**Kick-off: collaborative robot arm for small workshops**

Our customers load lathes, move parts between trays and present them to cameras. The work is dull, but the batches are too small for a fenced robot. They want a light robot arm that stands on a bench beside the operator. We plan 1,000 a year, at a works cost below 6,000 dollars.

**Work**
- Carry 4.5 kg, gripper included, with its centre up to 70 mm beyond the tool face, at full stretch.
- Reach at least 540 mm from the shoulder's pivot to the tool face.
- Reach round a door post: the elbow must be able to move aside while the tool stands still.
- Turn at least 160° each way at the base and 300° each way at the tool. Each bend in the arm: at least 110° each way.
- Return to a taught point within 0.1 mm.
- Two shifts a day.

**Place**
- Foot within 120 x 120 mm, plugs and antenna apart. Mass below 10 kg, so that one person can move it.
- Customers have a 24 V DC supply of 10 A. Nothing else may stand beside the arm.
- Indoors, 5 to 35 °C, with dust and a damp cloth.

**Connections**
- Grippers fit six M4 screws on a 49 mm circle and a 3 mm dowel. They take 24 V, up to 1 A, through a six-pole M8 plug.
- The cell uses wired network, USB and radio.

**People**
- Operators teach it by leading it by hand, with a button within reach at the tool.
- In a power cut it must hold its load where it is.
- It must pass an assessment to ISO 10218-1 before sale.

# The design

**What the shoulder has to hold**

Everything follows from the torque at full stretch, so I start there. I take 5 kg at 80 mm beyond the tool face as my design load, a little above the brief. With 603 mm from shoulder pivot to tool face, the load alone asks 5 x 9.81 x 0.683 = 33.5 N m. The arm's own weight brings that to about 47 N m. The same sum gives about 25 N m at the elbow and 12 N m at the wrist.

The elbow must move while the tool stands still. Six joints fix the elbow once the tool is placed, apart from a few mirrored poses, so I need seven. I alternate them: roll at J1, J3, J5 and J7, pitch at J2, J4 and J6. The pitch axes lie 254 and 207 mm apart, and the tool face is 142 mm beyond the last.

**Seven joints from three sizes**

A good small planetary gearbox has about 3 arcminutes of play. At 603 mm that is 0.5 mm, five times the brief's 0.1 mm. A strain wave gear has next to none, so I buy sealed units of that kind, with a crossed roller bearing inside. At 100:1 and 70 % efficiency, J2's motor must give 47 / (100 x 0.7) = 0.67 N m; I specify 0.7 N m, 54 mm across and 22 mm long. A ratio of 50:1 would need twice the torque, so roughly 22 mm more motor in every large joint.

One joint size throughout would be simplest, but the large joint has about two and a half times the volume of the small one, and it would hang at the wrist. Seven sizes would split the purchasing. The cost aim settles it at three: 78 mm across for J1 and J2, 68 mm for J3 and J4, 57 mm for J5 to J7. That buys 2,000, 2,000 and 3,000 sets a year.

Each joint is a module that can be run before it enters the arm. From the seam backward come gear, motor, brake and drive board; the large board lies 70.5 mm behind the seam. A clamp ring and an aluminium housing hold the gear between them. The motor shaft is hollow, and a second hollow shaft runs through it from the output back to the board. One reader there sees a magnet ring on each, so the controller knows both the motor's and the joint's angle.

For the power cut I put a spring-applied brake on every motor shaft. Through the gears they hold 60, 32 and 14 N m against 47, 25 and 12. They should slip at 86, 46 and 20 N m, below the gears' peaks of 100, 60 and 26, so that an emergency stop doesn't overload a gear.

**Links that fold and hide their screws**

A fork round each pitch joint would share the load between two bearings, but it needs a cheek outside a module that is already up to 72 mm long. The gear's own bearing takes the tilting moment, so I carry each pitch joint from one side. The barrel-shaped links set the seam beside the roll axis, 20.5 mm at the shoulder, and the next link comes back into line. Their necks stand back to let that link fold.

The links are hollow and curved, and the harness runs inside. Milled from solid, each would have to be split to reach its inside. Gravity die casting in A356 round a sand core gives the shape whole, and at 1,000 a year seven dies, the base's included, suit the cost aim better than long milling. The castings need the T6 heat treatment. They ask for core prints in the openings, 3.5 mm walls in the links and 1.5 mm of stock on the mouths' end faces. The necks of the upper arm and forearm are narrow where J1's torque bends them sideways, so there the core narrows and leaves two solid cheeks, about 12 mm thick in the upper arm and 11 mm in the forearm.

Roll outputs are held by radial screws, sunk under rubber bands. Pitch outputs take axial screws through an opening in the link's far side, closed by a moulded TPU cap. Flanges, rings and housings are turned from 6061 and motor shafts from stainless steel; the output shafts are ground from stainless tube.

**Wires through turning joints**

The 24 V bus and a CAN pair pass through 8.2 mm bores, gripped at both ends so that the twist stays in the loose leads. Whether high-flex wire lasts at half a turn each way must be shown by life tests of J3, which has the thicker harness, and J5, which has only about 50 mm of free wire. J7 needs 300° or more in the same length, so it gets a capsule slip ring. Two 1.5 A rings to a pole cover the gripper's 1 A.

**A base that is also the cabinet**

Nothing may stand beside the arm, so the controller goes into the base. It is a 70 mm board on 50 mm standoffs, on a cover that closes the foot. The brake resistor sits on the same cover and burns what the motors feed back. A laser-cut panel takes the sockets, button and antenna. The foot flares to 107 mm, and four M5 bolts sit in pockets in the flare. If J2's gear reaches 100 N m, the two far bolts share about 100 / 0.075 = 1.3 kN.

**Order of assembly**

Bond stator and rotor, fit bearing, brake and motor ring, then gear, clamp ring and output. Add the output's magnet ring and the drive board, pass the harness and run the joint in. J1 slides into the base from above; links and joints follow outward, each plugged before it is closed. The tool flange goes on with its board, socket and two teach buttons fitted. The controller enters from below, and the panel closes the front.

**Check against the brief**

- Load: torque not yet shown at the design load; the links' strength and the tilting load on the gears' bearings are to be tested. The motors give 49, 28 and 12.6 N m for good against 47, 25 and 12. That is only about 5 % in hand at J2 and J6, and the suppliers have yet to confirm the ratings and the gears' 70 %. The brief's own load asks 47 - 33.5 + 29.7 = 43 N m of J2. If the ratings fall short, the motors must be longer.
- Reach: met, 603 mm. Elbow free to move: met.
- Turning: met, 178° at the base and 360° at the tool.
- Bends: not yet met. Each joint bends 128° or more without the finger gap below, but with it 110° isn't shown: J6's 18° to spare open only about 20 mm between its links. There is a condition too. J2 folds fully with J3 at 90°, and J4 with J6 straight, so the controller keeps the links apart.
- Return within 0.1 mm: to be tested.
- Two shifts: to be tested. The controller board may run too hot at a steady 100 W, and would at 200 W, so 200 W is a short peak only, and the board's cooling must be worked out for the steady load. I estimate 107 MPa in the upper arm's neck at peak, against a yield of about 185 MPa. With plain 3.5 mm walls the forearm's neck would be just at its fatigue limit if J1 reversed its full continuous torque, 49 N m, in every cycle. Its cheeks make it only about 10 % stronger, as the core lies near the middle of a neck 19 mm thick. So the controller also holds J1 to 30 N m, except in an emergency stop. That gives a margin of 49 / 30 = 1.6 before the cheeks are counted, against a casting's usual 1.5. J1 lifts nothing, and 30 N m still bring the stretched arm and its load, about 3 kg m², to 30 rpm in 3 x 3.14 / 30 = 0.3 s. But J3 bends the forearm's neck sideways too when the elbow is bent, with up to 2 x 28 = 56 N m, and so does J2 with J3 at 90°. Limits for both must be worked out, or the neck thickened. The cheeks weigh about 20 g and ask 0.06 N m more of J2.
- Foot: 107 x 115 mm over the antenna's jack, but not yet met with the stop button. The panel's face lies at 106 mm, which leaves 14 mm for a button that commonly stands out 20 mm or more, so it must be sunk into the panel. Mass: met, about 8 kg.
- Supply: met. The controller holds the arm, brakes and gripper included, to 200 W, or 200 / 24 = 8.3 A. J2 lifting the full load at its full 30 rpm would alone need 47 x 3.14 / 0.7 = 211 W, so it lifts more slowly. Nothing beside the arm: met for the controller, but not yet for the emergency stop, which must still be wired to the signal socket. Its button must go on the base's panel, where room has to be found.
- Temperature, dust and damp cloth: to be tested; each turning seam is a 0.4 mm gap, which needs a lip seal if dust or water gets past the gear's own.
- Gripper pattern and M8 plug: met. The gripper's 1 A: to be tested, as the slip ring's rating isn't confirmed. Network, USB and radio: met.
- Teaching by hand: buttons provided; the feel is to be tested.
- Power cut: met by calculation, with the brakes' lowest and highest torques still to be confirmed.
- ISO 10218-1: not yet met. Two separate stop loops cut the arm's power, but the circuit has no certificate. The stops, the joint limits and a limit on contact force must run through a certified circuit, to performance level d of ISO 13849-1, with a second reader in each joint so that one fault can't blind it.
- Cost: not costed; parts and work must be priced against the 6,000 dollars. Three joint sizes and cast links serve it.

Three hazards stay open. There are no hard stops, only limits in the drives, which the certified circuit must guard. There is no hand release: freeing someone from a dead arm means forcing it against its brakes, with 86 / 0.603 = 143 N at the tool for J2 at full stretch, and more if the arm is folded or the load must be lifted. A guarded button and a small battery in the base must free one brake at a time, in short pulses, while a helper holds the arm up so that it can't sink onto anyone. Room for button and battery must still be checked, and whether the battery stands the heat of the brake resistor and the controller. Near full fold the links close to a few millimetres and could nip a finger. The controller must stop each fold with 25 mm left between them. The angle that this leaves at each joint has still to be worked out; where it is less than 110°, the necks must stand further back. The grips on the harness leave no way for an air line.

I haven't yet worked the stop button, certified circuit, brake release or finger gap into the model that follows; each of them holds up its release.

design.py (build123d, millimetres) builds the pieces and their assembly, and ends with product, the parts list, where each made piece names the folder of its shop programs. Its other words: bodies: what moves as one, the first standing still; joins: how the copies of a body hold; joints: a tree, each at 0 in the pose drawn; couples: gears, screws, belts and cables; cables: drawn only; order: each copy with the way it comes from, and how far; show: about six seconds of the product at work; stands: false if it is held, hung or bolted down; mounted: what a wall, door or bench holds; carries: the load of its use; yearly: how many are made in a year; spec: the ratings, loads, sizes and flows of such a product. Part 1 of 2:

FILE: design.py
"""Seven-axis collaborative arm: 5 kg payload, 603 mm reach, 24 V controller in the base."""
import math
from collections import Counter
from dataclasses import dataclass
from functools import cache
from itertools import pairwise

from build123d import *
from build123d.topology.utils import BRepOffsetAPI_ThruSections as Loft


CUT = Mode.SUBTRACT
POSE = (135, 56.5, 0, -97, 5, -79, -118)  # J1 to J7, from the arm standing straight
RATIO = 100  # strain wave gears of 200 and 202 teeth
FIT, BOND = 0.04, 0.1  # play of a spigot or a close bonded seat, and of a stator in its epoxy
PRESS_FIT, DRIVE_FIT, SLIP_FIT = 0.01, 0.03, 0.02  # a bearing or hub on its ground m5 seat, steel in aluminium, a bearing in its H7 bore
RING_FIT = 0.02  # an encoder ring's H6 hub on its ground seat
CLEAR = {2: 2.4, 2.5: 2.9, 3: 3.4, 4: 4.5, 5: 5.5}  # clearance holes
COARSE = {2: 0.4, 2.5: 0.45, 3: 0.5, 4: 0.7}  # thread pitches
HEAD = {2: 3.8, 2.5: 4.5, 3: 5.5, 4: 7}  # cap screw heads
SUNK = 2.24  # a countersunk head, in thread diameters
SCREW = 2.5  # thread of the board, cap and cover screws

# A joint has its origin on the seam, its output toward +z and its motor toward -z.
GAP, COLLAR, SPIGOT = 0.2, 1.2, 10.5  # from the seam to a ring's face, a link's face and a ring's end
SEAT = SPIGOT + 0.3  # depth of a link's bore
GROOVE, BAND, SINK = 0.6, 1.1, 0.7  # band groove's depth, band's thickness, link screws below the skin
STRETCH = 0.4  # a band is moulded this much a side under its groove, and is drawn so
CLAMP_SEAT, HOUSING_FLANGE = 5, 5.5
PILOT, PILOT_L, WEB, RIM, SHIM = 16, 2, 5.5, 6, 2  # output flanges
COUNT, OUTPUT_L = 6, 12  # output screws in a joint, and their length and that of its two spring pins
BEARING_D, BEARING_OD, BEARING_W, SHOULDER_D = 15, 24, 5, 17  # bearing 6802
LIP_D, LIP, STATOR_STEP = 21.5, 1, 1.5  # the housing's floor holds the bearing against the brake
SHAFT_BORE, FLATS, HUB_L, SHAFT_COLLAR, FLOAT = 11, 13.4, 6, 2.7, 0.3  # motor shaft, and its room behind the gear
MAGNET_SEAT, MAGNET_FROM, MAGNET_TO = 13, 2.4, 4.7  # its end for the encoder ring, from the brake's back
TUBE_D, TUBE_BORE, RING_SEAT, RING = 10, 8.2, 9.5, 1.5  # hollow output shaft, and the encoder ring on its end
STEADY_OD, STEADY_W, STEADY_Z = 15, 3, 3.2  # bearing 6700 beside that ring, from the drive board
END_TURNS, GRIP = 2.5, 0.2  # a stator's winding beyond each end of its rotor; a grommet's squeeze on the harness
SPACER, SENSE_GAP = 4, 1.5  # from the drive board to the brake and to the encoder rings
READER, READER_AT = (7, 8, 1), (-9, 0)  # the encoder's reader, under the drive board
PCB, DRIVE_HOLE = 1.6, 8
CAPSULE_D, CAPSULE_L, STEM_D, STEM_L = 7.9, 16, 4, 3  # slip ring in J7's output shaft, and its rotor's stem
LEAD_W, LEAD_ANGLE, LEAD_FLAT = 6, 60, 1.5  # way for the motor's leads, through the housing's floor and past a heavy board


@dataclass(frozen=True)
class Drive:
    """A drive board, and where its wires end."""
    name: str
    d: float
    pcd: float  # three screws hold the board and the brake
    harness: float  # across the loose leads that come to it: 0.5 mm2 for each plug contact, and the CAN pair
    bus_in: tuple
    bus_out: tuple
    phases: tuple
    coil: tuple


HEAVY = Drive("Heavy drive board", 52, 44, 4.5, (-18, 0), (0.5, 22.5), (-1, -17), (18.5, 13.5))
LIGHT = Drive("Drive board", 44, 33, 3, (-14.6, 0), (-15.1, 11.3), (5, -19), (14.4, -12.8))


@dataclass(frozen=True)
class Size:
    """One of the three joint sizes."""
    name: str
    d: float  # outside of the link
    lip: float  # seam to band
    band: float  # band's width
    count: int  # link screws under a band, and clamp screws
    screw: float  # thread of the link screws
    clamp: tuple  # clamp screws: thread, length, circle
    drive: tuple  # output screws and pins: diameter, circle
    boss: float  # gear's bearing
    out: float  # gear's output
    gear_end: float  # seam to the back of the gear
    body: float  # motor housing
    stator: float
    rotor: float
    seat: float  # rotor's bore
    stack: float  # stator's length
    brake: float  # brake's length
    board: Drive
    board_screw: float  # length
    torques: tuple  # N m: gear rated, gear at its peak, motor continuous, brake

    bore = property(lambda s: s.d - 6)
    gear = property(lambda s: s.d - 9)
    rim = property(lambda s: s.d - 0.4)
    gear_seat = property(lambda s: s.stator + 1)
    opening = property(lambda s: s.out + 4)
    brake_d = property(lambda s: s.board.pcd + 6)
    screw_z = property(lambda s: s.lip + s.band / 2)
    gear_z = property(lambda s: -s.gear_end - 1)
    collar_z = property(lambda s: s.gear_z - FLOAT)
    wall_z = property(lambda s: s.gear_z - 0.5 - s.stack - STATOR_STEP)
    brake_z = property(lambda s: s.wall_z - BEARING_W)
    spacer_z = property(lambda s: s.brake_z - s.brake)
    board_z = property(lambda s: s.spacer_z - SPACER)


# Stretched out with 5 kg whose centre lies 80 mm beyond the tool face, the arm asks 47, 25 and 12 N m of J2, J4 and J6.
# At 70 % through the gears the motors give 49, 28 and 12.6, and the drives allow them twice that.
# J1 has J2's motor, but the controller holds it to 30 N m, except in an emergency stop, to spare the forearm's neck.
# The brakes hold 60, 32 and 14 with no help from friction, and slip at 86, 46 and 20 at most: below the gears' peaks,
# so that neither a stop at speed nor forcing the dead arm off someone harms a gear.
LARGE = Size("Large", 78, 3.5, 7, 12, 2.5, (3, 25, 62), (4, 34), 54, 44, 25, 58, 54, 33, 24, 22, 11.5, HEAVY, 22, (50, 100, 0.7, 0.6))
MEDIUM = Size("Medium", 68, 3, 6, 12, 2, (2.5, 20, 53), (3, 28), 46, 37, 21, 49, 45, 27, 20, 19, 9, HEAVY, 20, (30, 60, 0.4, 0.32))
SMALL = Size("Small", 57, 3, 6, 6, 2, (2.5, 16, 43), (3, 22), 35, 29, 17, 40, 37, 24, 18, 13, 7.5, LIGHT, 18, (13, 26, 0.18, 0.14))
SIZES = (LARGE, LARGE, MEDIUM, MEDIUM, SMALL, SMALL, SMALL)

# A link has its roll axis along z and its pitch axis along x.
WALL, FLOOR, STOCK = 3.5, 5.5, 1.5  # cast wall, bolted floor, machining stock
CAP, CAP_BOSS, CAP_SEAL, STUD = 2.5, 3.5, 0.2, 4  # cap's wall, its screw seats, its oversize a side; a standoff's male end


@dataclass(frozen=True)
class Link:
    """Each row is a hoop round the link: x, z of its inner, widest and outer point, and its half width."""
    roll: Size
    pitch: Size
    length: float  # roll seam to pitch axis
    seam: float  # roll axis to pitch seam
    rows: tuple
    post: float = 0  # standoffs under a tube link's cap
    waist: tuple = ()  # the core narrows in the neck and leaves two solid cheeks: by what share, at what z, fading over what length

    cap_z = property(lambda link: SHIM + FLOOR + link.post)


SHOULDER = Link(LARGE, LARGE, 101.5, 20.5, (
    (4, 60.5, -29, 101.5, -48.5, 140.5, 39), (1, 56.5, -46.5, 101.5, -61, 140.5, 39), (0, 51, -57, 100, -68.5, 128.5, 39),
    (2, 45, -56.5, 83.5, -70, 88.5, 35), (5.5, 40.5, -34.5, 58, -56.5, 59, 25), (10.5, 37, -25.5, 46, -50.5, 46, 23.5),
    (17.5, 34.5, -17, 36.5, -45, 34, 28), (37, 28.5, 1.5, 26, -41, 22.5, 38)))
UPPER_ARM = Link(MEDIUM, LARGE, 151.5, SHOULDER.seam, (
    (23.5, 39, 33, 0, 40, -39, 39), (24.5, 41, 35, 7, 44, -24.5, 36.5), (24.5, 45, 34, 23.5, 44, 10.5, 30.5),
    (20.5, 52.5, 33, 51, 44, 56.5, 24), (0, 56.5, 14, 71.5, 36, 79, 26.5), (-30, 60, 2.5, 88, 34, 94, 32),
    (-32.5, 84, 0, 106, 33.5, 110, 33)), 10, (0.4, 42, 20))
ELBOW = Link(MEDIUM, MEDIUM, 102.5, 12.5, (
    (-4, 68.5, -44, 102.5, -46, 136.5, 34), (-8, 68.5, -51.5, 102.5, -59, 136.5, 34), (-9, 62.5, -53.5, 97.5, -63.5, 122.5, 32),
    (-8, 57, -47, 77, -63.5, 88, 27), (-5, 46, -27.5, 55, -48, 50, 25), (4.5, 33.5, -12, 34, -36.5, 32, 29),
    (34, 23, 0, 18, -34, 20, 34)))
FOREARM = Link(SMALL, MEDIUM, 126, ELBOW.seam, (
    (15.5, 34, 26, 0, 32.5, -34, 34), (16.5, 36, 28, 7.5, 35.5, -22, 31.5), (16.5, 39.5, 27.5, 20, 36, 9, 28),
    (13.5, 44, 25, 43, 35.5, 47, 21), (-2, 46.5, 12.5, 55.5, 31.5, 63, 24), (-22, 54.5, 3, 66, 30, 73, 27),
    (-27, 75.5, 0, 84, 29, 86, 28)), 10, (0.4, 37, 17))
WRIST = Link(SMALL, SMALL, 81, 12.5, (
    (-4, 49, -12, 81, -30, 109.5, 28.5), (-5.5, 43, -23, 81, -42, 109.5, 28.5), (-2, 36, -36, 82, -49, 104.5, 28.5),
    (2.5, 31.5, -40.5, 70, -53, 87, 26.5), (6.5, 28.5, -30, 48, -50.5, 57, 21.5), (12, 25.5, -18.5, 33.5, -40, 36.5, 20.5),
    (22, 21.5, -5.5, 23, -33, 25.5, 25.5), (26.5, 18, -1.5, 18, -30, 19, 27.5)))
HAND = Link(SMALL, SMALL, 112, WRIST.seam, (
    (15.5, 28.5, 23, 0, 31.5, -28.5, 28.5), (16.5, 30.5, 25, 7, 33.5, -17.5, 27.5), (16.5, 34, 25.5, 17.5, 33.5, 8.5, 25),
    (13.5, 40, 24, 37.5, 33.5, 41, 17.5), (1, 46, 13.5, 49, 30, 53.5, 22), (-25, 49, 3, 56, 28.5, 63, 28),
    (-27.5, 65, 0, 70.5, 28, 73, 28)), 8)
ARM = ((SHOULDER, UPPER_ARM), (ELBOW, FOREARM), (WRIST, HAND))


def polar(radius, angle):
    return radius * math.cos(math.radians(angle)), radius * math.sin(math.radians(angle))


# Base
BASE_H = 137
FLARE = ((53.5, 0), (53, 11), (51, 24), (45.5, 40), (42.2, 56), (40.7, 79), (39.6, 108), (38.7, BASE_H - COLLAR + STOCK))  # radius, height
HOLLOW = 38.5  # inside radius at the foot
BOLT, BOLT_R, BOLT_SEAT, BOLT_ANGLES = 5, 49, 11, (30, 150, 210, 330)
BOLTS = [polar(BOLT_R, a) for a in BOLT_ANGLES]  # for four M5 cap screws into the bench
POCKET_D, POCKET_OPEN, POCKET_ROOT, POCKET_EDGE = 9.5, 24, 0.8, 1.5  # a bolt's pocket: width, angle between its sides, radii at floor and rim
BOSS_W, BOSS_H, BOSS_Y, BOSS_EDGE, BOSS_BLEND = 72, 73, -50.5, 3, 5
BAY_W, BAY_H = 57, 67  # room behind the panel
COVER_D, COVER_W, COVER, COVER_Z = 81, 62, 2, 2.4  # bottom cover, whose recess leaves the foot solid under the bolts
EAR, EAR_R, EAR_ANGLES = 12, 42, (0, 60, 120, 180)
COVER_SCREWS = [polar(EAR_R, a) for a in EAR_ANGLES]
RESISTOR_L, RESISTOR_FOOT, RESISTOR_SCREWS = 49, 2.4, [(-9.15, 9.9), (9.15, -9.9)]  # in the middle of the cover
PILLAR, PILLARS = 50, [(x, y) for x in (-23, 23) for y in (-19, 19)]  # controller's standoffs
CONTROL_D, CONTROL_Z, TONGUE, NOTCH_Y = 70, COVER_Z + PILLAR, (-5.5, 26), -24
INLET, SWITCH, SIGNALS, ARM_BUS, RADIO, DUMP = (-27, -7.5), (-16, -20), (30, -7), (9, 30), (-8.5, -19), (-15.5, 15)  # on the controller

# Panel, seen from the front: x, height
PANEL_W, PANEL_H, PANEL, PANEL_Z = 67, 70, 2, 1.5
PANEL_SCREWS = [(x, z) for x in (-30.5, 30.5) for z in (9.5, 68)]
POWER_AT, IO_AT, AERIAL_AT, BUTTON_AT = (-16, 26), (-16, 48), (-16, 61.5), (14, 26)
SOCKET_D, BUTTON_D, SMA_D = 15, 16, 6.35  # M15x1, M16x1 and 1/4-36 SMA panel threads
JACK = 8.5  # the SMA jack stands this far out: its panel nut, and 6 for the antenna's
SMA_MOUTH, SMA_DEPTH, SMA_PIN = 4.6, 1.9, 0.9  # SMA mating face
SOCKET_FLATS, CUT_PLAY = 13.5, 0.5  # flats keep the round sockets from turning; play of a laser-cut, painted hole
USB, USB_AT = (13.2, 5.8), ((2, 62.5), (18.5, 62.5))  # USB-A shells, with room for two plugs of 16 mm
LAN = (31, 13.5)  # pair of RJ45 sockets
LAN_AT = (10.25, CONTROL_Z - LAN[1] / 2)

# Tool flange
TOOL_L, TOOL_RECESS, TOOL_PCD, TOOL_TURN = 30, (16.5, 2), 49, 12  # six holes for the tool, turned from the socket
TOOL_EDGE, TOOL_THREAD, TOOL_DEPTH, DOWEL, DOWEL_ANGLE = 1, 4, 7, 3, 147
TOOL_ROOM, TOOL_FLOOR = 40, 23
FITTING_Z, FITTING_FLAT = 18, 17
TEACH_W, TEACH_H, TEACH_FACET, TEACH_EDGE, TEACH_KEY = 14, 9, 2.2, 0.6, 8.5  # a teach button's block, which can turn on its flat
FITTING_D, FITTING_L, FITTING_PITCHES = 8, 8.5, (1, 0.75, 0.75)  # M8x1 sensor socket, M8x0.75 buttons
FITTINGS = ((0, 28), (72, 27.5), (-72, 27.5))  # angle and radius of the flats: socket, two buttons
TOOL_BOARD_D, TOOL_POST, TOOL_POSTS = 36, 7, ((0, 13), (0, -13))
TOOL_BUS, TOOL_WIRES = (-11.4, 2), ((14.6, 0), (7.5, -13), (7.5, 13))  # on the tool board
STROKE = 1  # travel of a button


def disc(d, z0, z1, mode=Mode.ADD):
    with Locations((0, 0, (z0 + z1) / 2)):
        Cylinder(d / 2, abs(z1 - z0), mode=mode)


def block(w, h, z0, z1, mode=Mode.ADD, at=(0, 0)):
    with Locations((*at, (z0 + z1) / 2)):
        Box(w, h, abs(z1 - z0), mode=mode)


def drafted(d, z0, z1, angle, mode=Mode.ADD):
    """A disc that is d across at z0 and narrows upward by that angle a side."""
    with Locations((0, 0, (z0 + z1) / 2)):
        Cone(d / 2, d / 2 - (z1 - z0) * math.tan(math.radians(angle)), z1 - z0, mode=mode)


def hexagon(flats, z0, z1, mode=Mode.ADD):
    with BuildSketch(Plane.XY.offset(z0)) as outline:
        RegularPolygon(flats / 2, 6, major_radius=False)
    extrude(outline.sketch, z1 - z0, mode=mode)


def double_d(z0, z1, d=BEARING_D, flats=FLATS, mode=Mode.ADD):
    """The motor shaft's section between its two driving flats."""
    with BuildSketch(Plane.XY.offset(z0)) as outline:
        Circle(d / 2)
        Rectangle(2 * d, flats, mode=Mode.INTERSECT)
    extrude(outline.sketch, z1 - z0, mode=mode)


def sunk_hole(d, depth):
    """For a countersunk screw whose head lies flush at z = 0."""
    CounterSinkHole(CLEAR[d] / 2, SUNK * d / 2, depth, 90)


def circle(pcd, count, z=0.0, start=0.0):
    return [Rot(0, 0, start + 360 * k / count) * Pos(pcd / 2, 0, z) for k in range(count)]


def radial(s, side, neck=None):
    """Heads of the link screws under a band, with z outward. None faces a link's neck, where no key would reach it."""
    angles = [(k + 0.5) * 360 / s.count for k in range(s.count)]
    return [Rot(0, 0, a) * Pos(s.d / 2 - SINK, 0, side * s.screw_z) * Rot(0, 90, 0) for a in angles if neck is None or polar(1, a - neck)[0] < 0.9]


def mouth(s, side, neck=None):
    """Machined end of a link on that side of the seam: face, bore, band groove and screw holes."""
    disc(s.d + 2, side * COLLAR, -side * STOCK, CUT)
    disc(s.bore, 0, side * SEAT, CUT)
    add(make_sleeve(s.d + 2, s.d - 2 * GROOVE, side * s.lip, side * (s.lip + s.band)), mode=CUT)
    with Locations(*radial(s, side, neck)):
        sunk_hole(s.screw, WALL)


def hoops(link):
    """A link's rows between its two round mouths, from the pitch joint to the roll joint."""
    r, p, x, z = link.roll.d / 2, link.pitch.d / 2, link.seam, link.length
    if link.post:
        start = [(x + SHIM - STOCK + a, p, x + SHIM - STOCK + b, 0, x + SHIM - STOCK + b, -p, p) for a, b in ((0, 0), (1, 2))]
        return [*start, *link.rows, *((-r, h, 0, h, r, h, r) for h in (z - 24, z - 12, z - COLLAR + STOCK))]
    start = [(a, z - p, a, z, a, z + p, p) for a in (x - COLLAR + STOCK, x - 6, x - 12)]
    return [*start, *link.rows, *((r, h, 0, h, -r, h, r) for h in (13, 6.5, COLLAR - STOCK))]


@cache
def skin(link, wall=0.0, count=32):
    """The solid that flows through a link's hoops or, with a wall, the room inside it."""
    rows = hoops(link)
    for _ in range(2):  # round the corners between the rows
        cuts = [[a + (b - a) * f for a, b in zip(p, q)] for p, q in pairwise(rows) for f in (0.25, 0.75)]
        rows = [rows[0], *cuts[1:-1], rows[-1]]

    def point(row, k):
        inner, widest, outer = (Vector(row[i], 0, row[i + 1]) for i in (0, 2, 4))
        turn = math.tau * (k / count + 1 / 8)
        c = math.cos(turn)
        return widest + (outer - widest) * c + (inner + outer - widest * 2) * min(c, 0) ** 2 + Vector(0, row[6] * math.sin(turn), 0)

    def inside(i, k):
        along = point(rows[min(i + 1, len(rows) - 1)], k) - point(rows[max(i - 1, 0)], k)
        around = point(rows[i], k + 0.5) - point(rows[i], k - 0.5)
        spot = point(rows[i], k) + along.cross(around).normalized() * wall
        if wall and link.waist:
            share, z, fade = link.waist
            spot.Y *= 1 - share * math.exp(-((spot.Z - z) / fade) ** 2)
        return spot

    loft = Loft(True)
    loft.CheckCompatibility(False)  # the hoops keep their starting points, so the skin doesn't twist
    loft.SetParType(loft.ParType().Approx_IsoParametric)
    for i in range(len(rows)):
        hoop = Edge.make_spline([inside(i, k) for k in range(count)], periodic=True, parameters=list(range(count + 1)))
        loft.AddWire(Wire([hoop]).wrapped)
    return Solid(loft.Shape())


@cache
def room(link):
    """A link's hollow as it is cast; a tube link has a floor across its pitch mouth."""
    with BuildPart() as part:
        add(skin(link, WALL))
        if link.post:
            with Locations(pitch_seam(link)):
                block(link.pitch.d + 8, link.pitch.d, 0, SHIM + FLOOR + 0.3, CUT)
    return part.part


def pitch_seam(link):
    return Pos(link.seam, 0, 0 if link.post else link.length) * Rot(0, 90, 0)


def cap_posts(s):
    return circle(s.drive[1] + 3, 2, 0, 90)


def pins(s, z=0.0):
    """Two spring pins between the output screws carry the torque if the clamped faces slip."""
    return circle(s.drive[1], 2, z, 180 / COUNT)


def output_holes(s, top):
    with Locations(*circle(s.drive[1], COUNT)):
        disc(CLEAR[s.drive[0]], 0, top, CUT)
    with Locations(*pins(s)):
        disc(s.drive[0], 0, top, CUT)


@cache
def make_barrel_link(link):
    """Shoulder, elbow or wrist: stands on a roll joint and houses a pitch joint."""
    with BuildPart() as part:
        add(skin(link))
        add(room(link), mode=CUT)
        mouth(link.roll, 1)
        with Locations(pitch_seam(link)):
            mouth(link.pitch, -1, neck=0)
    return part.part


@cache
def make_tube_link(link):
    """Upper arm, forearm or hand: bolted to a pitch joint, it houses a roll joint."""
    s, top = link.pitch, SHIM + FLOOR
    with BuildPart() as part:
        add(skin(link))
        add(room(link), mode=CUT)
        with Locations((0, 0, link.length)):
            mouth(link.roll, -1)
        with Locations(pitch_seam(link)):
            disc(s.d + 6, 0, SHIM, CUT)
            disc(s.opening, top, 30, CUT)  # way in for the screws, on the far side
            disc(PILOT, 0, top, CUT)
            output_holes(s, top)
            with Locations(*cap_posts(s)):
                disc(SCREW, 0, top, CUT)
    return part.part


@cache
def cap_body(link):
    """A cap before it is hollowed. Its face goes on from the link's skin, and its rim is squeezed in the opening."""
    s, z = link.pitch, link.cap_z
    with BuildPart() as part:
        drafted(s.opening + 2 * CAP_SEAL, z, z + 10, 1)
        add(pitch_seam(link).inverse() * skin(link), mode=Mode.INTERSECT)
        with Locations(*[Pos(0, 0, z + CAP_BOSS) * p for p in cap_posts(s)]):
            sunk_hole(SCREW, CAP_BOSS)
            drafted(SUNK * SCREW, 0, 5, -2, CUT)
    return part.part


@cache
def cap_room(link):
    s, z = link.pitch, link.cap_z
    with BuildPart() as part:
        drafted(s.opening - 2 * CAP, z, z + 10, 2)
        add(Pos(0, 0, -CAP) * pitch_seam(link).inverse() * skin(link), mode=Mode.INTERSECT)
        with Locations(*cap_posts(s)):
            drafted(SUNK * SCREW + CAP, z, z + 10, -2, CUT)
    return part.part


def make_cap(link):
    """Seals the way to a pitch joint's output screws, on the link's far side."""
    with BuildPart() as part:
        add(cap_body(link))
        add(cap_room(link), mode=CUT)
    return part.part


@cache
def make_band(s):
    with BuildPart() as part:
        disc(s.d + 2 * (BAND - GROOVE), 0.1 - s.band / 2, s.band / 2 - 0.1)
        disc(s.d - 2 * (GROOVE + STRETCH), -s.band, s.band, CUT)
    return part.part


@cache
def make_clamp_ring(s):
    """Clamps the gear to the motor housing and takes the screws of the link that houses the joint."""
    thread, _, pcd = s.clamp
    with BuildPart() as part:
        disc(s.rim, -GAP, -COLLAR)
        disc(s.bore - FIT, -COLLAR, -SPIGOT)
        disc(s.boss, 0, -SPIGOT, CUT)
        with Locations(*circle(pcd, s.count, -GAP)):
            CounterBoreHole(CLEAR[thread] / 2, thread, CLAMP_SEAT - GAP, SPIGOT)
        with Locations(*radial(s, -1)):
            Hole(s.screw / 2, (s.d - s.boss) / 2)
    return part.part

def flange_hub(s):
    """What both output flanges share: the pilot in the gear, the hollow shaft's seat, and the holes for screws and pins."""
    disc(PILOT - FIT, GAP - PILOT_L, GAP + WEB)
    disc(TUBE_D, -PILOT_L, SPIGOT, CUT)
    output_holes(s, SPIGOT)


@cache
def make_roll_flange(s):
    with BuildPart() as part:
        disc(s.rim, GAP, COLLAR)
        disc(s.bore - FIT, COLLAR, SPIGOT)
        disc(s.bore - 2 * RIM, GAP + WEB, SPIGOT, CUT)
        flange_hub(s)
        with Locations(*radial(s, 1)):
            Hole(s.screw / 2, RIM + WALL + 1.5)
    return part.part


@cache
def make_pitch_flange(s):
    with BuildPart() as part:
        disc(s.rim, GAP, SHIM)
        flange_hub(s)
    return part.part

@cache
def make_housing(s):
    thread, _, pcd = s.clamp
    with BuildPart() as part:
        disc(s.gear, -s.gear_end, -s.gear_end - HOUSING_FLANGE)
        disc(s.body, -s.gear_end, s.brake_z)
        disc(s.gear_seat, 0, s.gear_z - 0.5, CUT)
        disc(s.stator + BOND, 0, s.wall_z + STATOR_STEP, CUT)
        disc(s.stator - 2, 0, s.wall_z + LIP, CUT)
        disc(LIP_D, 0, s.brake_z, CUT)
        disc(BEARING_OD + SLIP_FIT, s.wall_z, s.brake_z, CUT)
        with Locations(*circle(pcd, s.count)):
            disc(thread, 0, -s.gear_end - HOUSING_FLANGE, CUT)
        with Locations(*circle(s.board.pcd, 3)):
            disc(SCREW, s.wall_z + 3.5, s.brake_z, CUT)
        with BuildSketch(Plane(lead_slot(s))):
            SlotCenterPoint((s.body / 4, 0), (0, 0), LEAD_W)
        extrude(amount=s.brake_z - s.wall_z - STATOR_STEP, mode=CUT)
    return part.part


def lead_slot(s):
    """Where the leads leave the stator's rear face; from there a slot runs outward, through the floor."""
    return Rot(0, 0, LEAD_ANGLE) * Pos(s.rotor / 2 + 2 + LEAD_W / 2, 0, s.wall_z + STATOR_STEP)


@cache
def make_motor_shaft(s):
    """The front is pressed into the wave generator, so that its flats have no lash; flats at the rear drive the brake disc."""
    with BuildPart() as part:
        double_d(s.collar_z, s.collar_z + HUB_L, BEARING_D + PRESS_FIT, FLATS - FIT)
        disc(s.seat + 2, s.collar_z, s.collar_z - SHAFT_COLLAR)
        disc(s.seat - FIT, s.collar_z, s.wall_z + LIP + 1)
        disc(SHOULDER_D, s.collar_z, s.wall_z)
        disc(BEARING_D + PRESS_FIT, s.wall_z, s.brake_z)
        double_d(s.spacer_z + MAGNET_TO, s.brake_z, BEARING_D - FIT, FLATS - FIT)
        disc(MAGNET_SEAT + RING_FIT, s.brake_z, s.spacer_z + MAGNET_FROM)
        disc(SHAFT_BORE, 0, s.board_z, CUT)
    return part.part


def tube_steps(s):
    """Diameter and ends of the output shaft's seats: for the encoder ring, for the steady bearing, and in the flange."""
    rear = s.board_z + SENSE_GAP
    return (RING_SEAT + RING_FIT, rear, rear + RING), (TUBE_D - PRESS_FIT, rear + RING, GAP - PILOT_L), (TUBE_D + DRIVE_FIT, GAP - PILOT_L, GAP + WEB)


@cache
def make_output_shaft(s):
    """Brings the output's angle back to the drive board and keeps the harness off the motor shaft."""
    with BuildPart() as part:
        for d, z0, z1 in tube_steps(s):
            disc(d, z0, z1)
        disc(TUBE_BORE, SPIGOT, s.board_z, CUT)
    return part.part


@cache
def make_drive_board(board):
    with BuildPart() as part:
        disc(board.d, 0, PCB)
        disc(DRIVE_HOLE, 0, PCB, CUT)
        if board == HEAVY:
            block(board.d, 2 * LEAD_FLAT, 0, PCB, CUT, (0, -board.d / 2))
        with Locations(*circle(board.pcd, 3)):
            disc(2.7, 0, PCB, CUT)
    return part.part


def bolt_pocket():
    """Opens outward from a bolt's head. It runs out upward in the flare, to leave the die and let the bolt in"""
    apex = BOLT_R - POCKET_D / 2 / math.sin(math.radians(POCKET_OPEN / 2))
    with BuildPart() as part:
        with BuildSketch(Plane.XY.offset(BOLT_SEAT)) as outline:
            with Locations((apex, 0)):
                Polygon((0, 0), polar(BOLT_R, -POCKET_OPEN / 2), polar(BOLT_R, POCKET_OPEN / 2), align=None)
            fillet(outline.vertices().sort_by(Axis.X)[0], POCKET_D / 2)
        extrude(amount=BOSS_H, taper=-0.5)
        fillet(part.edges().group_by(Axis.Z)[0], POCKET_ROOT)
    return part.part


def base_body():
    """The base's outside as it is cast."""
    with BuildPart() as part:
        with BuildSketch(Plane.XZ):
            with BuildLine():
                Spline(*FLARE)
                Polyline(FLARE[-1], (0, FLARE[-1][1]), (0, 0), FLARE[0])
            make_face()
        revolve()
        with Locations(*[Rot(0, 0, angle) for angle in BOLT_ANGLES]):
            add(bolt_pocket(), mode=CUT)
        fillet(part.edges(Select.NEW), POCKET_EDGE)
        with BuildPart():
            with BuildSketch():
                Rectangle(BOSS_W + 3, STOCK + 2 - BOSS_Y, align=(Align.CENTER, Align.MAX))
            boss = extrude(amount=BOSS_H, taper=1.5)
            fillet(boss.edges().filter_by(Axis.Y).group_by(Axis.Z)[-1], BOSS_EDGE)
        fillet(part.edges(Select.NEW).filter_by(lambda edge: edge.center().Z > 1), BOSS_BLEND)
    return part.part


def base_room():
    with BuildPart() as part:
        Cone(HOLLOW, LARGE.bore / 2 - 0.7, BASE_H + STOCK, align=(Align.CENTER, Align.CENTER, Align.MIN))
        with BuildSketch():
            with Locations((0, BOSS_Y + 10)):
                RectangleRounded(BAY_W, 50, 3)
        extrude(amount=BAY_H, taper=1.5)
    return part.part


def cover_outline(play=0.0, front=BOSS_Y):
    with BuildSketch() as outline:
        Circle(COVER_D / 2 - play)
        with Locations((0, front / 2)):
            Rectangle(COVER_W - 2 * play, -front)
        with Locations(*[Rot(0, 0, angle) * Pos(EAR_R / 2, 0) for angle in EAR_ANGLES]):
            SlotCenterToCenter(EAR_R, EAR - 2 * play)
    return outline.sketch


def on_panel(x, z, out=PANEL):
    """A place on the panel's face, with z toward the user."""
    return Pos(x, BOSS_Y - out, z) * Rot(90, 0, 0)


def make_base():
    with BuildPart() as part:
        add(base_body())
        add(base_room(), mode=CUT)
        with Locations((0, 0, BASE_H)):
            mouth(LARGE, -1)
        block(2 * BOSS_W, 20, 0, BASE_H, CUT, (0, BOSS_Y - 10))
        extrude(cover_outline(0, BOSS_Y - 1), COVER_Z, mode=CUT)
        with Locations(*BOLTS):
            disc(CLEAR[BOLT], 0, BOLT_SEAT, CUT)
        with Locations(*COVER_SCREWS):
            disc(SCREW, 0, COVER_Z + 8, CUT)
        with Locations(*[on_panel(x, z, 0) for x, z in PANEL_SCREWS]):
            Hole(1, 6.5)
    return part.part


def make_bottom_cover():
    with BuildPart() as part:
        extrude(cover_outline(CUT_PLAY, BOSS_Y + CUT_PLAY), COVER)
        with Locations(*[Pos(x, y) * Rot(180, 0, 0) for x, y in COVER_SCREWS + PILLARS + RESISTOR_SCREWS]):
            sunk_hole(SCREW, COVER)
    return part.part


def socket_section(play=0.0):
    with BuildSketch() as outline:
        Circle((SOCKET_D + play) / 2)
        Rectangle(SOCKET_FLATS + play, 2 * SOCKET_D, mode=Mode.INTERSECT)
    return outline.sketch


def make_panel():
    with BuildPart() as part:
        with BuildSketch():
            with Locations((0, PANEL_Z + PANEL_H / 2)):
                RectangleRounded(PANEL_W, PANEL_H, 1)
            for places, d in ((PANEL_SCREWS, CLEAR[2]), ((BUTTON_AT,), BUTTON_D + CUT_PLAY), ((AERIAL_AT,), SMA_D + CUT_PLAY)):
                with Locations(*places):
                    Circle(d / 2, mode=CUT)
            with Locations(POWER_AT, IO_AT):
                add(socket_section(CUT_PLAY), mode=CUT)
            for places, (w, h) in ((USB_AT, USB), ((LAN_AT,), LAN)):
                with Locations(*places):
                    Rectangle(w + 1.5 * CUT_PLAY, h + 1.5 * CUT_PLAY, mode=CUT)
        extrude(amount=PANEL)
    return part.part


def make_controller_board():
    with BuildPart() as part:
        with BuildSketch() as outline:
            Circle(CONTROL_D / 2)
            with Locations((0, NOTCH_Y - 10)):
                Rectangle(CONTROL_D, 20, mode=CUT)
            with Locations((sum(TONGUE) / 2, (BOSS_Y + 0.5) / 2)):
                Rectangle(TONGUE[1] - TONGUE[0], -BOSS_Y - 0.5)
            fillet(outline.vertices().filter_by(lambda v: v.Y < 0), 1)
            with Locations(*PILLARS):
                Circle(1.35, mode=CUT)
        extrude(amount=PCB)
    return part.part


def fitting(angle, radius):
    return Rot(0, 0, angle) * Pos(radius, 0, FITTING_Z) * Rot(0, 90, 0)


def make_tool_flange():
    with BuildPart() as part:
        disc(SMALL.d, COLLAR, TOOL_L)
        fillet(part.edges().sort_by(Axis.Z)[-1], TOOL_EDGE)
        mouth(SMALL, 1)
        disc(TOOL_ROOM, 0, TOOL_FLOOR, CUT)
        disc(TOOL_RECESS[0], TOOL_L - TOOL_RECESS[1], TOOL_L, CUT)
        with Locations(*circle(TOOL_PCD, 6, TOOL_L, TOOL_TURN)):
            Hole(TOOL_THREAD / 2, TOOL_DEPTH)
        with Locations(*circle(TOOL_PCD, 1, TOOL_L, DOWEL_ANGLE)):
            Hole(DOWEL / 2, TOOL_DEPTH)
        with Locations(*TOOL_POSTS):
            disc(SCREW, TOOL_FLOOR, TOOL_FLOOR + 5.5, CUT)
        with Locations(*[fitting(*f) for f in FITTINGS]):
            block(FITTING_FLAT, 20, 0, 2, CUT)
            Hole(FITTING_D / 2, 10)
    return part.part


def make_tool_board():
    with BuildPart() as part:
        disc(TOOL_BOARD_D, 0, PCB)
        with Locations(*TOOL_POSTS):
            disc(2.7, 0, PCB, CUT)
    return part.part


# Bought parts. Gears, motors and brakes are ordered to these sizes and ratings, and are shorter than catalogue units

@cache
def make_gear(s):
    """Strain wave gear unit: its ring gear with the bearing's outer race, its output and its wave generator."""
    back, hub = s.gear_z, s.seat + 4
    split = back + HUB_L + 1
    with BuildPart() as ring:
        disc(s.boss - FIT, -COLLAR, -SPIGOT)
        disc(s.gear, -SPIGOT, -s.gear_end)
        disc(s.gear_seat - FIT, -s.gear_end, back)
        disc(s.out + FIT, 0, split, CUT)
        disc(s.out + 3, -3, -7, CUT)
        disc(hub + FIT, split, back, CUT)
        disc(hub + 3, back + 2, back + 4, CUT)
        with Locations(*circle(s.clamp[2], s.count)):
            disc(CLEAR[s.clamp[0]], 0, back, CUT)
    with BuildPart() as output:
        disc(s.out, GAP, split + FIT)
        disc(s.out + 3 - FIT, -3 - FIT, -7 + FIT)
        disc(PILOT, GAP, GAP - PILOT_L - 0.5, CUT)
        disc(TUBE_D + 0.5, GAP, split, CUT)
        with Locations(*circle(s.drive[1], COUNT), *pins(s)):
            disc(s.drive[0], GAP, -9.5, CUT)
    with BuildPart() as wave:
        disc(hub, back + HUB_L, back)
        disc(hub + 3 - FIT, back + 2 + FIT, back + 4 - FIT)
        double_d(back, split, mode=CUT)
    return ring.part, output.part, wave.part


@cache
def make_sleeve(d, bore, z0, z1):
    with BuildPart() as part:
        disc(d, z0, z1)
        disc(bore, z0, z1, CUT)
    return part.part


def make_stator(s):
    return make_sleeve(s.stator, s.rotor + 1, s.wall_z + STATOR_STEP, s.wall_z + STATOR_STEP + s.stack)


def make_rotor(s):
    front = s.collar_z - SHAFT_COLLAR
    return make_sleeve(s.rotor, s.seat, front + 2 * END_TURNS - s.stack, front)


@cache
def make_brake(s):
    """Spring-applied brake: its body with the coil, and its friction disc on a hub."""
    with BuildPart() as body:
        disc(s.brake_d, s.brake_z, s.spacer_z)
        disc(LIP_D, s.brake_z, s.spacer_z, CUT)
        disc(s.board.pcd - 4, s.brake_z - 1, s.brake_z - 2.5, CUT)
        with Locations(*circle(s.board.pcd, 3)):
            disc(2.7, s.brake_z, s.spacer_z, CUT)
    with BuildPart() as plate:
        disc(SHOULDER_D + 0.5, s.brake_z, s.spacer_z + MAGNET_TO + FLOAT)
        disc(s.board.pcd - 5, s.brake_z - 1, s.brake_z - 2.5)
        double_d(s.spacer_z, s.brake_z, mode=CUT)
    return body.part, plate.part


def make_encoder():
    """Dual encoder: the motor's ring, whose hub holds the steady bearing, the output's ring inside it, and their reader.
    Both rings are pressed against shoulders, and are drawn off to change a brake, bearing or gear."""
    with BuildPart() as ring:
        disc(19, SPACER + MAGNET_TO, SENSE_GAP)
        disc(21, STEADY_Z + 0.5, SENSE_GAP)
        disc(MAGNET_SEAT, SPACER + MAGNET_TO, 0, CUT)
        disc(STEADY_OD - PRESS_FIT, STEADY_Z + STEADY_W, 0, CUT)
        disc(17, STEADY_Z, 0, CUT)
    with BuildPart() as reader:
        block(*READER[:2], 0, -READER[2], at=READER_AT)
    return ring.part, make_sleeve(16, RING_SEAT, SENSE_GAP, SENSE_GAP + RING), reader.part


@cache
def make_board_grommet(board):
    """Grips the harness to that kind of board, so that no twist reaches the solder. Its slit is left out"""
    with BuildPart() as part:
        disc(DRIVE_HOLE + 2, PCB, PCB + 0.8)
        disc(DRIVE_HOLE, 0, PCB)
        disc(DRIVE_HOLE + 0.8, -0.8, 0)
        disc(board.harness - GRIP, -1, 2 * PCB, CUT)
    return part.part


@cache
def make_shaft_grommet(board):
    """Grips it again at the output, so that no twist reaches the plugs. Its slit is left out"""
    with BuildPart() as part:
        disc(TUBE_D + 2, 0, 1)
        disc(TUBE_BORE + 0.5, 0, -5)
        disc(board.harness - GRIP, 1, -5, CUT)
    return part.part


def make_slip_ring():
    """Capsule slip ring, which spares the harness J7's two turns: its case, bonded in the output shaft, and its rotor,
    which its own leads hold still from the drive board's grommet."""
    with BuildPart() as case:
        disc(TUBE_D + 2, 0, 1)
        disc(CAPSULE_D, 0, -CAPSULE_L)
        disc(STEM_D + FIT, -2, -CAPSULE_L, CUT)
        disc(STEM_D + 1 + FIT, -2, 2 - CAPSULE_L, CUT)
    with BuildPart() as rotor:
        disc(STEM_D + 1, -2 - FIT, 2 + FIT - CAPSULE_L)
        disc(STEM_D, -2 - FIT, -CAPSULE_L - STEM_L)
    return case.part, rotor.part


def make_resistor():
    """Aluminium-housed resistor, 25 W size: it burns what the motors feed back. Its thermal fuse opens if the chopper stays on."""
    with BuildPart() as part:
        block(27, 27, 0, RESISTOR_FOOT)
        block(27, 13.6, 0, 14)
        with Locations(Pos(0, 0, 7) * Rot(0, 90, 0)):
            disc(2, -RESISTOR_L / 2, RESISTOR_L / 2)
        with Locations(*RESISTOR_SCREWS):
            disc(3.2, 0, RESISTOR_FOOT, CUT)
    return part.part


def make_square_nut():
    """The resistor's body keeps it from turning."""
    with BuildPart() as part:
        block(5, 5, 0, 1.6)
        disc(SCREW, 0, 2, CUT)
    return part.part


def shank(d, length, z=0.0):
    with Locations((0, 0, z - length)):
        Cone(0.4 * d, d / 2, 0.12 * d, align=(Align.CENTER, Align.CENTER, Align.MIN))
    disc(d, z, z - length + 0.12 * d)


@cache
def make_cap_screw(d, length):
    with BuildPart() as part:
        disc(HEAD[d], 0, d)
        shank(d, length)
        hexagon({2: 1.5, 2.5: 2, 3: 2.5, 4: 3}[d], 0.45 * d, d, CUT)
    return part.part


@cache
def make_sunk_screw(d, length):
    with BuildPart() as part:
        Cone(d / 2, SUNK * d / 2, (SUNK - 1) * d / 2, align=(Align.CENTER, Align.CENTER, Align.MAX))
        shank(d, length)
        hexagon(0.6 * d, -0.44 * d, 0, CUT)
    return part.part


def tapped(length):
    return min(7, length - 2)


@cache
def make_standoff(length, stud=STUD):
    """Hexagon standoff M2.5: male and female, or without a stud tapped at both ends."""
    with BuildPart() as part:
        hexagon(4.5, 0, length)
        disc(SCREW, length - tapped(length), length, CUT)
        if stud:
            shank(SCREW, stud)
        else:
            disc(SCREW, 0, tapped(length), CUT)
    return part.part


@cache
def make_nut(d, flats):
    with BuildPart() as part:
        hexagon(flats, -PANEL - 2.5, -PANEL)
        disc(d, -PANEL - 2.5, 0, CUT)
    return part.part


@cache
def make_round_socket(poles):
    """Push-pull panel socket M15x1: shell and insert."""
    with BuildPart() as shell:
        disc(17, 0, 1.8)
        chamfer(shell.edges().sort_by(Axis.Z)[-1], 0.7)
        extrude(socket_section(), -20)
        disc(12, 2, -12, CUT)
        disc(8.5, 0, -20, CUT)
        disc(10.5, -14, -16, CUT)
    with BuildPart() as insert:
        disc(8.5, -1, -22)
        disc(10.5, -14, -16)
        with PolarLocations(2.1 if poles == 2 else 2.8, poles):
            disc(2 if poles == 2 else 0.9, 0, -8, CUT)
    return shell.part, insert.part


def make_power_button():
    with BuildPart() as body:
        disc(17.8, 0, 2)
        chamfer(body.edges().sort_by(Axis.Z)[-1], 1.2)
        disc(BUTTON_D, 0, -22)
        disc(12.1, 2, -1, CUT)
        disc(13.1, -1, -3 - STROKE, CUT)
    with BuildPart() as key:
        disc(12, 2, -1)
        disc(13, -1, -3)
    return body.part, key.part


def make_wrist_button():
    """A square block with a facet down each corner, and its round key."""
    collar = TEACH_H - 2
    with BuildPart() as body:
        block(TEACH_W, TEACH_W, 0, TEACH_H)
        chamfer(body.edges().filter_by(Axis.Z), TEACH_FACET)
        chamfer(body.edges().group_by(Axis.Z)[-1], TEACH_EDGE)
        disc(FITTING_D, 0, -FITTING_L)
        disc(TEACH_KEY + 0.1, TEACH_H, collar, CUT)
        disc(TEACH_KEY + 1.1, collar, collar - 1.5 - STROKE, CUT)
    with BuildPart() as key:
        disc(TEACH_KEY, TEACH_H + STROKE, collar)
        disc(TEACH_KEY + 1, collar, collar - 1.5)
    return body.part, key.part


def make_tool_socket():
    with BuildPart() as shell:
        disc(10, 0, 1.5)
        disc(FITTING_D, 8, -FITTING_L)
        disc(5.5, 8, -FITTING_L, CUT)
    with BuildPart() as insert:
        disc(5.5, 9, -FITTING_L)
        with PolarLocations(1.7, 6):
            disc(0.7, 9, 5, CUT)
    return shell.part, insert.part


def make_aerial_jack():
    with BuildPart() as part:
        hexagon(8, -PANEL - 2, -PANEL)
        disc(SMA_D, -PANEL - 8, JACK)
        disc(SMA_MOUTH, JACK, JACK - SMA_DEPTH, CUT)
        disc(SMA_PIN, JACK, JACK - SMA_DEPTH - 3, CUT)
    return part.part


def make_aerial():
    """Right-angle stub antenna: its SMA plug and its rod."""
    with BuildPart() as plug:
        hexagon(8, JACK - 4.5, JACK + 0.5)
        block(7, 7, JACK + 0.5, JACK + 7.5)
        disc(SMA_D, 0, JACK, CUT)
        disc(SMA_MOUTH - FIT, JACK, JACK - SMA_DEPTH)
        disc(SMA_PIN, JACK, JACK - SMA_DEPTH - 2.5)
    with BuildPart() as rod:
        with BuildSketch():
            with BuildLine():
                Polyline((3.5, 43.5), (5, 16), (5, 5), (4, 3.5), (0, 3.5), (0, 46.5))
                RadiusArc((0, 46.5), (3.5, 43.5), 3.55)
            make_face()
        revolve(axis=Axis.Y)
    return plug.part, rod.part


def make_usb_socket():
    """USB-A socket on a raised foot: 12.5 x 5.1 mouth."""
    foot = USB_AT[0][1] - CONTROL_Z - PCB
    with BuildPart() as part:
        block(*USB, 0, -14)
        block(USB[0], foot, -5, -14, at=(0, -foot / 2))
        block(12.5, 5.1, 0, -9, CUT)
        block(11, 1.8, -0.5, -9, at=(0, 1.2))
    return part.part


def make_lan_socket():
    """Two RJ45 sockets in one shield, for 11.7 mm plugs, with the latches below."""
    with BuildPart() as part:
        block(*LAN, 0, -21)
        with GridLocations(14.5, 1, 2, 1):
            for w, h, y in ((11.9, 7, 1.8), (6.3, 3.2, -1.7), (4, 3.2, -3.5)):
                block(w, h, 0, -15, CUT, (0, y))
    return part.part


# Where things stand: each joint's fixed side and output, and each link.
FLIP, HALF = Rot(180, 0, 0), Rot(0, 0, 180)
FIXED, LINKS = [Pos(0, 0, BASE_H)], []
for (barrel, tube), roll, pitch in zip(ARM, POSE[0::2], POSE[1::2]):
    LINKS.append(FIXED[-1] * Rot(0, 0, roll))
    FIXED.append(LINKS[-1] * pitch_seam(barrel))
    LINKS.append(LINKS[-1] * Pos(0, 0, barrel.length) * Rot(pitch, 0, 0))
    FIXED.append(LINKS[-1] * Pos(0, 0, tube.length))
OUTPUT = [place * Rot(0, 0, angle) for place, angle in zip(FIXED, POSE)]

JOINTS = [(s, fixed * HALF, out * HALF) for s, fixed, out in zip(SIZES, FIXED, OUTPUT)]  # each bus plug faces its link's neck
DISCS = [(tube, out) for (_, tube), out in zip(ARM, OUTPUT[1::2])]
DRIVES = [fixed * Pos(0, 0, s.board_z) * FLIP for s, fixed, _ in JOINTS]
TOOL = OUTPUT[-1]
TOOL_BOARD = TOOL * Pos(0, 0, TOOL_FLOOR - TOOL_POST) * FLIP
NECKS = (None, 180) * 4  # where the neck of the link that houses a joint lies, seen from that joint
BANDS = [(s, fixed if side < 0 else out, side, NECKS[j]) for j, (s, fixed, out) in enumerate(JOINTS) for side in (-1, 1)[:2 - j % 2]]


def each(size, *shapes):
    """These pieces in every joint of that size."""
    return [fixed * shape for s, fixed, _ in JOINTS if s == size for shape in shapes]

def turned(size, make, step=slice(None)):
    """The same for a piece that turns with the output."""
    return [out * make for s, _, out in JOINTS[step] if s == size]


def outputs(d):
    """Size, place and screw seat of each output that has screws and pins of that diameter."""
    return [(s, out, SHIM + FLOOR if j % 2 else GAP + WEB) for j, (s, _, out) in enumerate(JOINTS) if s.drive[0] == d]


def output_screws(d):
    return [out * p * make_cap_screw(d, OUTPUT_L) for s, out, z in outputs(d) for p in circle(s.drive[1], COUNT, z)]


def spring_pins(d):
    """The pins' slots are left out"""
    return [out * p * make_sleeve(d, 0.6 * d, 0, -OUTPUT_L) for s, out, z in outputs(d) for p in pins(s, z)]


def clamp_screws(s):
    return [p * make_cap_screw(*s.clamp[:2]) for p in circle(s.clamp[2], s.count, -CLAMP_SEAT)]


def drive_screws(s):
    return [p * FLIP * make_cap_screw(SCREW, s.board_screw) for p in circle(s.board.pcd, 3, s.board_z - PCB)]


if __name__ == "__main__":
    ROLL, PITCH = slice(0, None, 2), slice(1, None, 2)
    motor_ring, output_ring, reader = make_encoder()
    usb_socket, square_nut, slip_ring = make_usb_socket(), make_square_nut(), make_slip_ring()
    power_button, wrist_button, tool_socket, aerial = make_power_button(), make_wrist_button(), make_tool_socket(), make_aerial()
    assembly = Compound(children=[
        Location() * make_base(),  # Base-1
        LINKS[0] * make_barrel_link(SHOULDER),  # Shoulder-1
        LINKS[1] * make_tube_link(UPPER_ARM),  # Upper arm-1
        LINKS[2] * make_barrel_link(ELBOW),  # Elbow-1
        LINKS[3] * make_tube_link(FOREARM),  # Forearm-1
        LINKS[4] * make_barrel_link(WRIST),  # Wrist-1
        LINKS[5] * make_tube_link(HAND),  # Hand-1
        TOOL * make_tool_flange(),  # Tool flange-1
        *each(LARGE, make_housing(LARGE)),  # Large housing
        *each(LARGE, make_stator(LARGE)),  # Large stator
        *each(LARGE, make_rotor(LARGE)),  # Large rotor
        *each(LARGE, make_motor_shaft(LARGE)),  # Large motor shaft
        *each(LARGE, make_gear(LARGE)[0]),  # Large gear ring
        *turned(LARGE, make_gear(LARGE)[1]),  # Large gear output
        *each(LARGE, make_gear(LARGE)[2]),  # Large wave generator
        *each(LARGE, make_clamp_ring(LARGE)),  # Large clamp ring
        *each(LARGE, *clamp_screws(LARGE)),  # Large clamp screw
        *each(LARGE, make_brake(LARGE)[0]),  # Large brake
        *each(LARGE, make_brake(LARGE)[1]),  # Large brake disc
        *each(LARGE, *drive_screws(LARGE)),  # Large drive screw
        *turned(LARGE, make_output_shaft(LARGE)),  # Large output shaft
        *turned(LARGE, make_roll_flange(LARGE), ROLL),  # Large roll flange
        *turned(LARGE, make_pitch_flange(LARGE), PITCH),  # Large pitch flange
        OUTPUT[1] * make_cap(UPPER_ARM),  # Large cap-1
        *[at * Pos(0, 0, side * s.screw_z) * make_band(s) for s, at, side, _ in BANDS if s == LARGE],  # Large band
        *each(MEDIUM, make_housing(MEDIUM)),  # Medium housing
        *each(MEDIUM, make_stator(MEDIUM)),  # Medium stator
        *each(MEDIUM, make_rotor(MEDIUM)),  # Medium rotor
        *each(MEDIUM, make_motor_shaft(MEDIUM)),  # Medium motor shaft
        *each(MEDIUM, make_gear(MEDIUM)[0]),  # Medium gear ring
        *turned(MEDIUM, make_gear(MEDIUM)[1]),  # Medium gear output
        *each(MEDIUM, make_gear(MEDIUM)[2]),  # Medium wave generator
        *each(MEDIUM, make_clamp_ring(MEDIUM)),  # Medium clamp ring
        *each(MEDIUM, *clamp_screws(MEDIUM)),  # Medium clamp screw
        *each(MEDIUM, make_brake(MEDIUM)[0]),  # Medium brake
        *each(MEDIUM, make_brake(MEDIUM)[1]),  # Medium brake disc
        *each(MEDIUM, *drive_screws(MEDIUM)),  # Medium drive screw
        *turned(MEDIUM, make_output_shaft(MEDIUM)),  # Medium output shaft
        *turned(MEDIUM, make_roll_flange(MEDIUM), ROLL),  # Medium roll flange
        *turned(MEDIUM, make_pitch_flange(MEDIUM), PITCH),  # Medium pitch flange
        OUTPUT[3] * make_cap(FOREARM),  # Medium cap-1
        *[at * Pos(0, 0, side * s.screw_z) * make_band(s) for s, at, side, _ in BANDS if s == MEDIUM],  # Medium band
        *each(SMALL, make_housing(SMALL)),  # Small housing
        *each(SMALL, make_stator(SMALL)),  # Small stator
        *each(SMALL, make_rotor(SMALL)),  # Small rotor
        *each(SMALL, make_motor_shaft(SMALL)),  # Small motor shaft
        *each(SMALL, make_gear(SMALL)[0]),  # Small gear ring
        *turned(SMALL, make_gear(SMALL)[1]),  # Small gear output
        *each(SMALL, make_gear(SMALL)[2]),  # Small wave generator
        *each(SMALL, make_clamp_ring(SMALL)),  # Small clamp ring
        *each(SMALL, *clamp_screws(SMALL)),  # Small clamp screw
        *each(SMALL, make_brake(SMALL)[0]),  # Small brake
        *each(SMALL, make_brake(SMALL)[1]),  # Small brake disc
        *each(SMALL, *drive_screws(SMALL)),  # Small drive screw
        *turned(SMALL, make_output_shaft(SMALL)),  # Small output shaft
        *turned(SMALL, make_roll_flange(SMALL), ROLL),  # Small roll flange
        *turned(SMALL, make_pitch_flange(SMALL), PITCH),  # Small pitch flange
        OUTPUT[5] * make_cap(HAND),  # Small cap-1
        *[at * Pos(0, 0, side * s.screw_z) * make_band(s) for s, at, side, _ in BANDS if s == SMALL],  # Small band
        *[at * Pos(0, 0, s.brake_z) * make_sleeve(17.9, BEARING_D, 0, BEARING_W) for s, at, _ in JOINTS],  # Bearing inner ring
        *[at * Pos(0, 0, s.brake_z) * make_sleeve(BEARING_OD, 18.4, 0, BEARING_W) for s, at, _ in JOINTS],  # Bearing outer ring
        *[at * Pos(0, 0, s.board_z + STEADY_Z) * make_sleeve(11.5, TUBE_D, 0, STEADY_W) for s, _, at in JOINTS],  # Steady bearing inner ring
        *[at * Pos(0, 0, s.board_z + STEADY_Z) * make_sleeve(STEADY_OD, 12, 0, STEADY_W) for s, at, _ in JOINTS],  # Steady bearing outer ring
        *[at * Pos(0, 0, s.board_z) * motor_ring for s, at, _ in JOINTS],  # Motor encoder ring
        *[at * Pos(0, 0, s.board_z) * output_ring for s, _, at in JOINTS],  # Output encoder ring
        *[at * reader for at in DRIVES],  # Encoder reader
        *[at * p * make_sleeve(4.5, 2.7, 0, SPACER) for s, at, _ in JOINTS for p in circle(s.board.pcd, 3, s.board_z)],  # Spacer
        *[at * make_drive_board(HEAVY) for at in DRIVES[:4]],  # Heavy drive board
        *[at * make_drive_board(LIGHT) for at in DRIVES[4:]],  # Drive board
        *[at * make_board_grommet(HEAVY) for at in DRIVES[:3]],  # Board grommet
        *[at * make_board_grommet(LIGHT) for at in DRIVES[3:]],  # Small board grommet
        *[at * Pos(0, 0, GAP + WEB) * make_shaft_grommet(HEAVY) for at in OUTPUT[:3]],  # Shaft grommet
        *[at * Pos(0, 0, GAP + WEB) * make_shaft_grommet(LIGHT) for at in OUTPUT[3:6]],  # Small shaft grommet
        TOOL * Pos(0, 0, GAP + WEB) * slip_ring[0],  # Slip ring-1
        FIXED[-1] * Pos(0, 0, GAP + WEB) * slip_ring[1],  # Slip ring rotor-1
        *spring_pins(4),  # Spring pin 4
        *spring_pins(3),  # Spring pin 3
        *output_screws(4),  # Output screw M4
        *output_screws(3),  # Output screw M3
        *[at * p * make_sunk_screw(s.screw, 8) for s, at, side, neck in BANDS[:3] for p in radial(s, side, neck)],  # Link screw M2.5
        *[at * p * make_sunk_screw(s.screw, 8) for s, at, side, neck in BANDS[3:] for p in radial(s, side, neck)],  # Link screw M2
        *[at * Pos(0, 0, SHIM + FLOOR) * p * make_standoff(t.post) for t, at in DISCS[:2] for p in cap_posts(t.pitch)],  # Long standoff
        *[at * Pos(0, 0, SHIM + FLOOR) * p * make_standoff(t.post) for t, at in DISCS[2:] for p in cap_posts(t.pitch)],  # Short standoff
        *[at * Pos(0, 0, t.cap_z + CAP_BOSS) * p * make_sunk_screw(SCREW, 8) for t, at in DISCS for p in cap_posts(t.pitch)],  # Cap screw
        Pos(0, 0, COVER_Z - COVER) * make_bottom_cover(),  # Bottom cover-1
        *[Pos(x, y, COVER_Z - COVER) * FLIP * make_sunk_screw(SCREW, 8) for x, y in PILLARS + RESISTOR_SCREWS + COVER_SCREWS],  # Cover screw
        Pos(0, 0, COVER_Z) * make_resistor(),  # Brake resistor-1
        *[Pos(x, y, COVER_Z + RESISTOR_FOOT) * square_nut for x, y in RESISTOR_SCREWS],  # Resistor nut
        *[Pos(x, y, COVER_Z) * make_standoff(PILLAR, 0) for x, y in PILLARS],  # Pillar
        Pos(0, 0, CONTROL_Z) * make_controller_board(),  # Controller board-1
        *[Pos(x, y, CONTROL_Z + PCB) * make_cap_screw(SCREW, 6) for x, y in PILLARS],  # Board screw
        *[on_panel(*at) * usb_socket for at in USB_AT],  # USB socket
        on_panel(*LAN_AT) * make_lan_socket(),  # Network socket-1
        on_panel(0, 0, 0) * make_panel(),  # Panel-1
        *[on_panel(*at) * make_cap_screw(2, 6) for at in PANEL_SCREWS],  # Panel screw
        on_panel(*POWER_AT) * make_round_socket(2)[0],  # Power socket-1
        on_panel(*POWER_AT) * make_round_socket(2)[1],  # Power insert-1
        on_panel(*IO_AT) * make_round_socket(8)[0],  # Signal socket-1
        on_panel(*IO_AT) * make_round_socket(8)[1],  # Signal insert-1
        *[on_panel(*at) * make_nut(SOCKET_D, 17) for at in (POWER_AT, IO_AT)],  # Socket nut
        on_panel(*BUTTON_AT) * power_button[0],  # Power button-1
        on_panel(*BUTTON_AT) * power_button[1],  # Power key-1
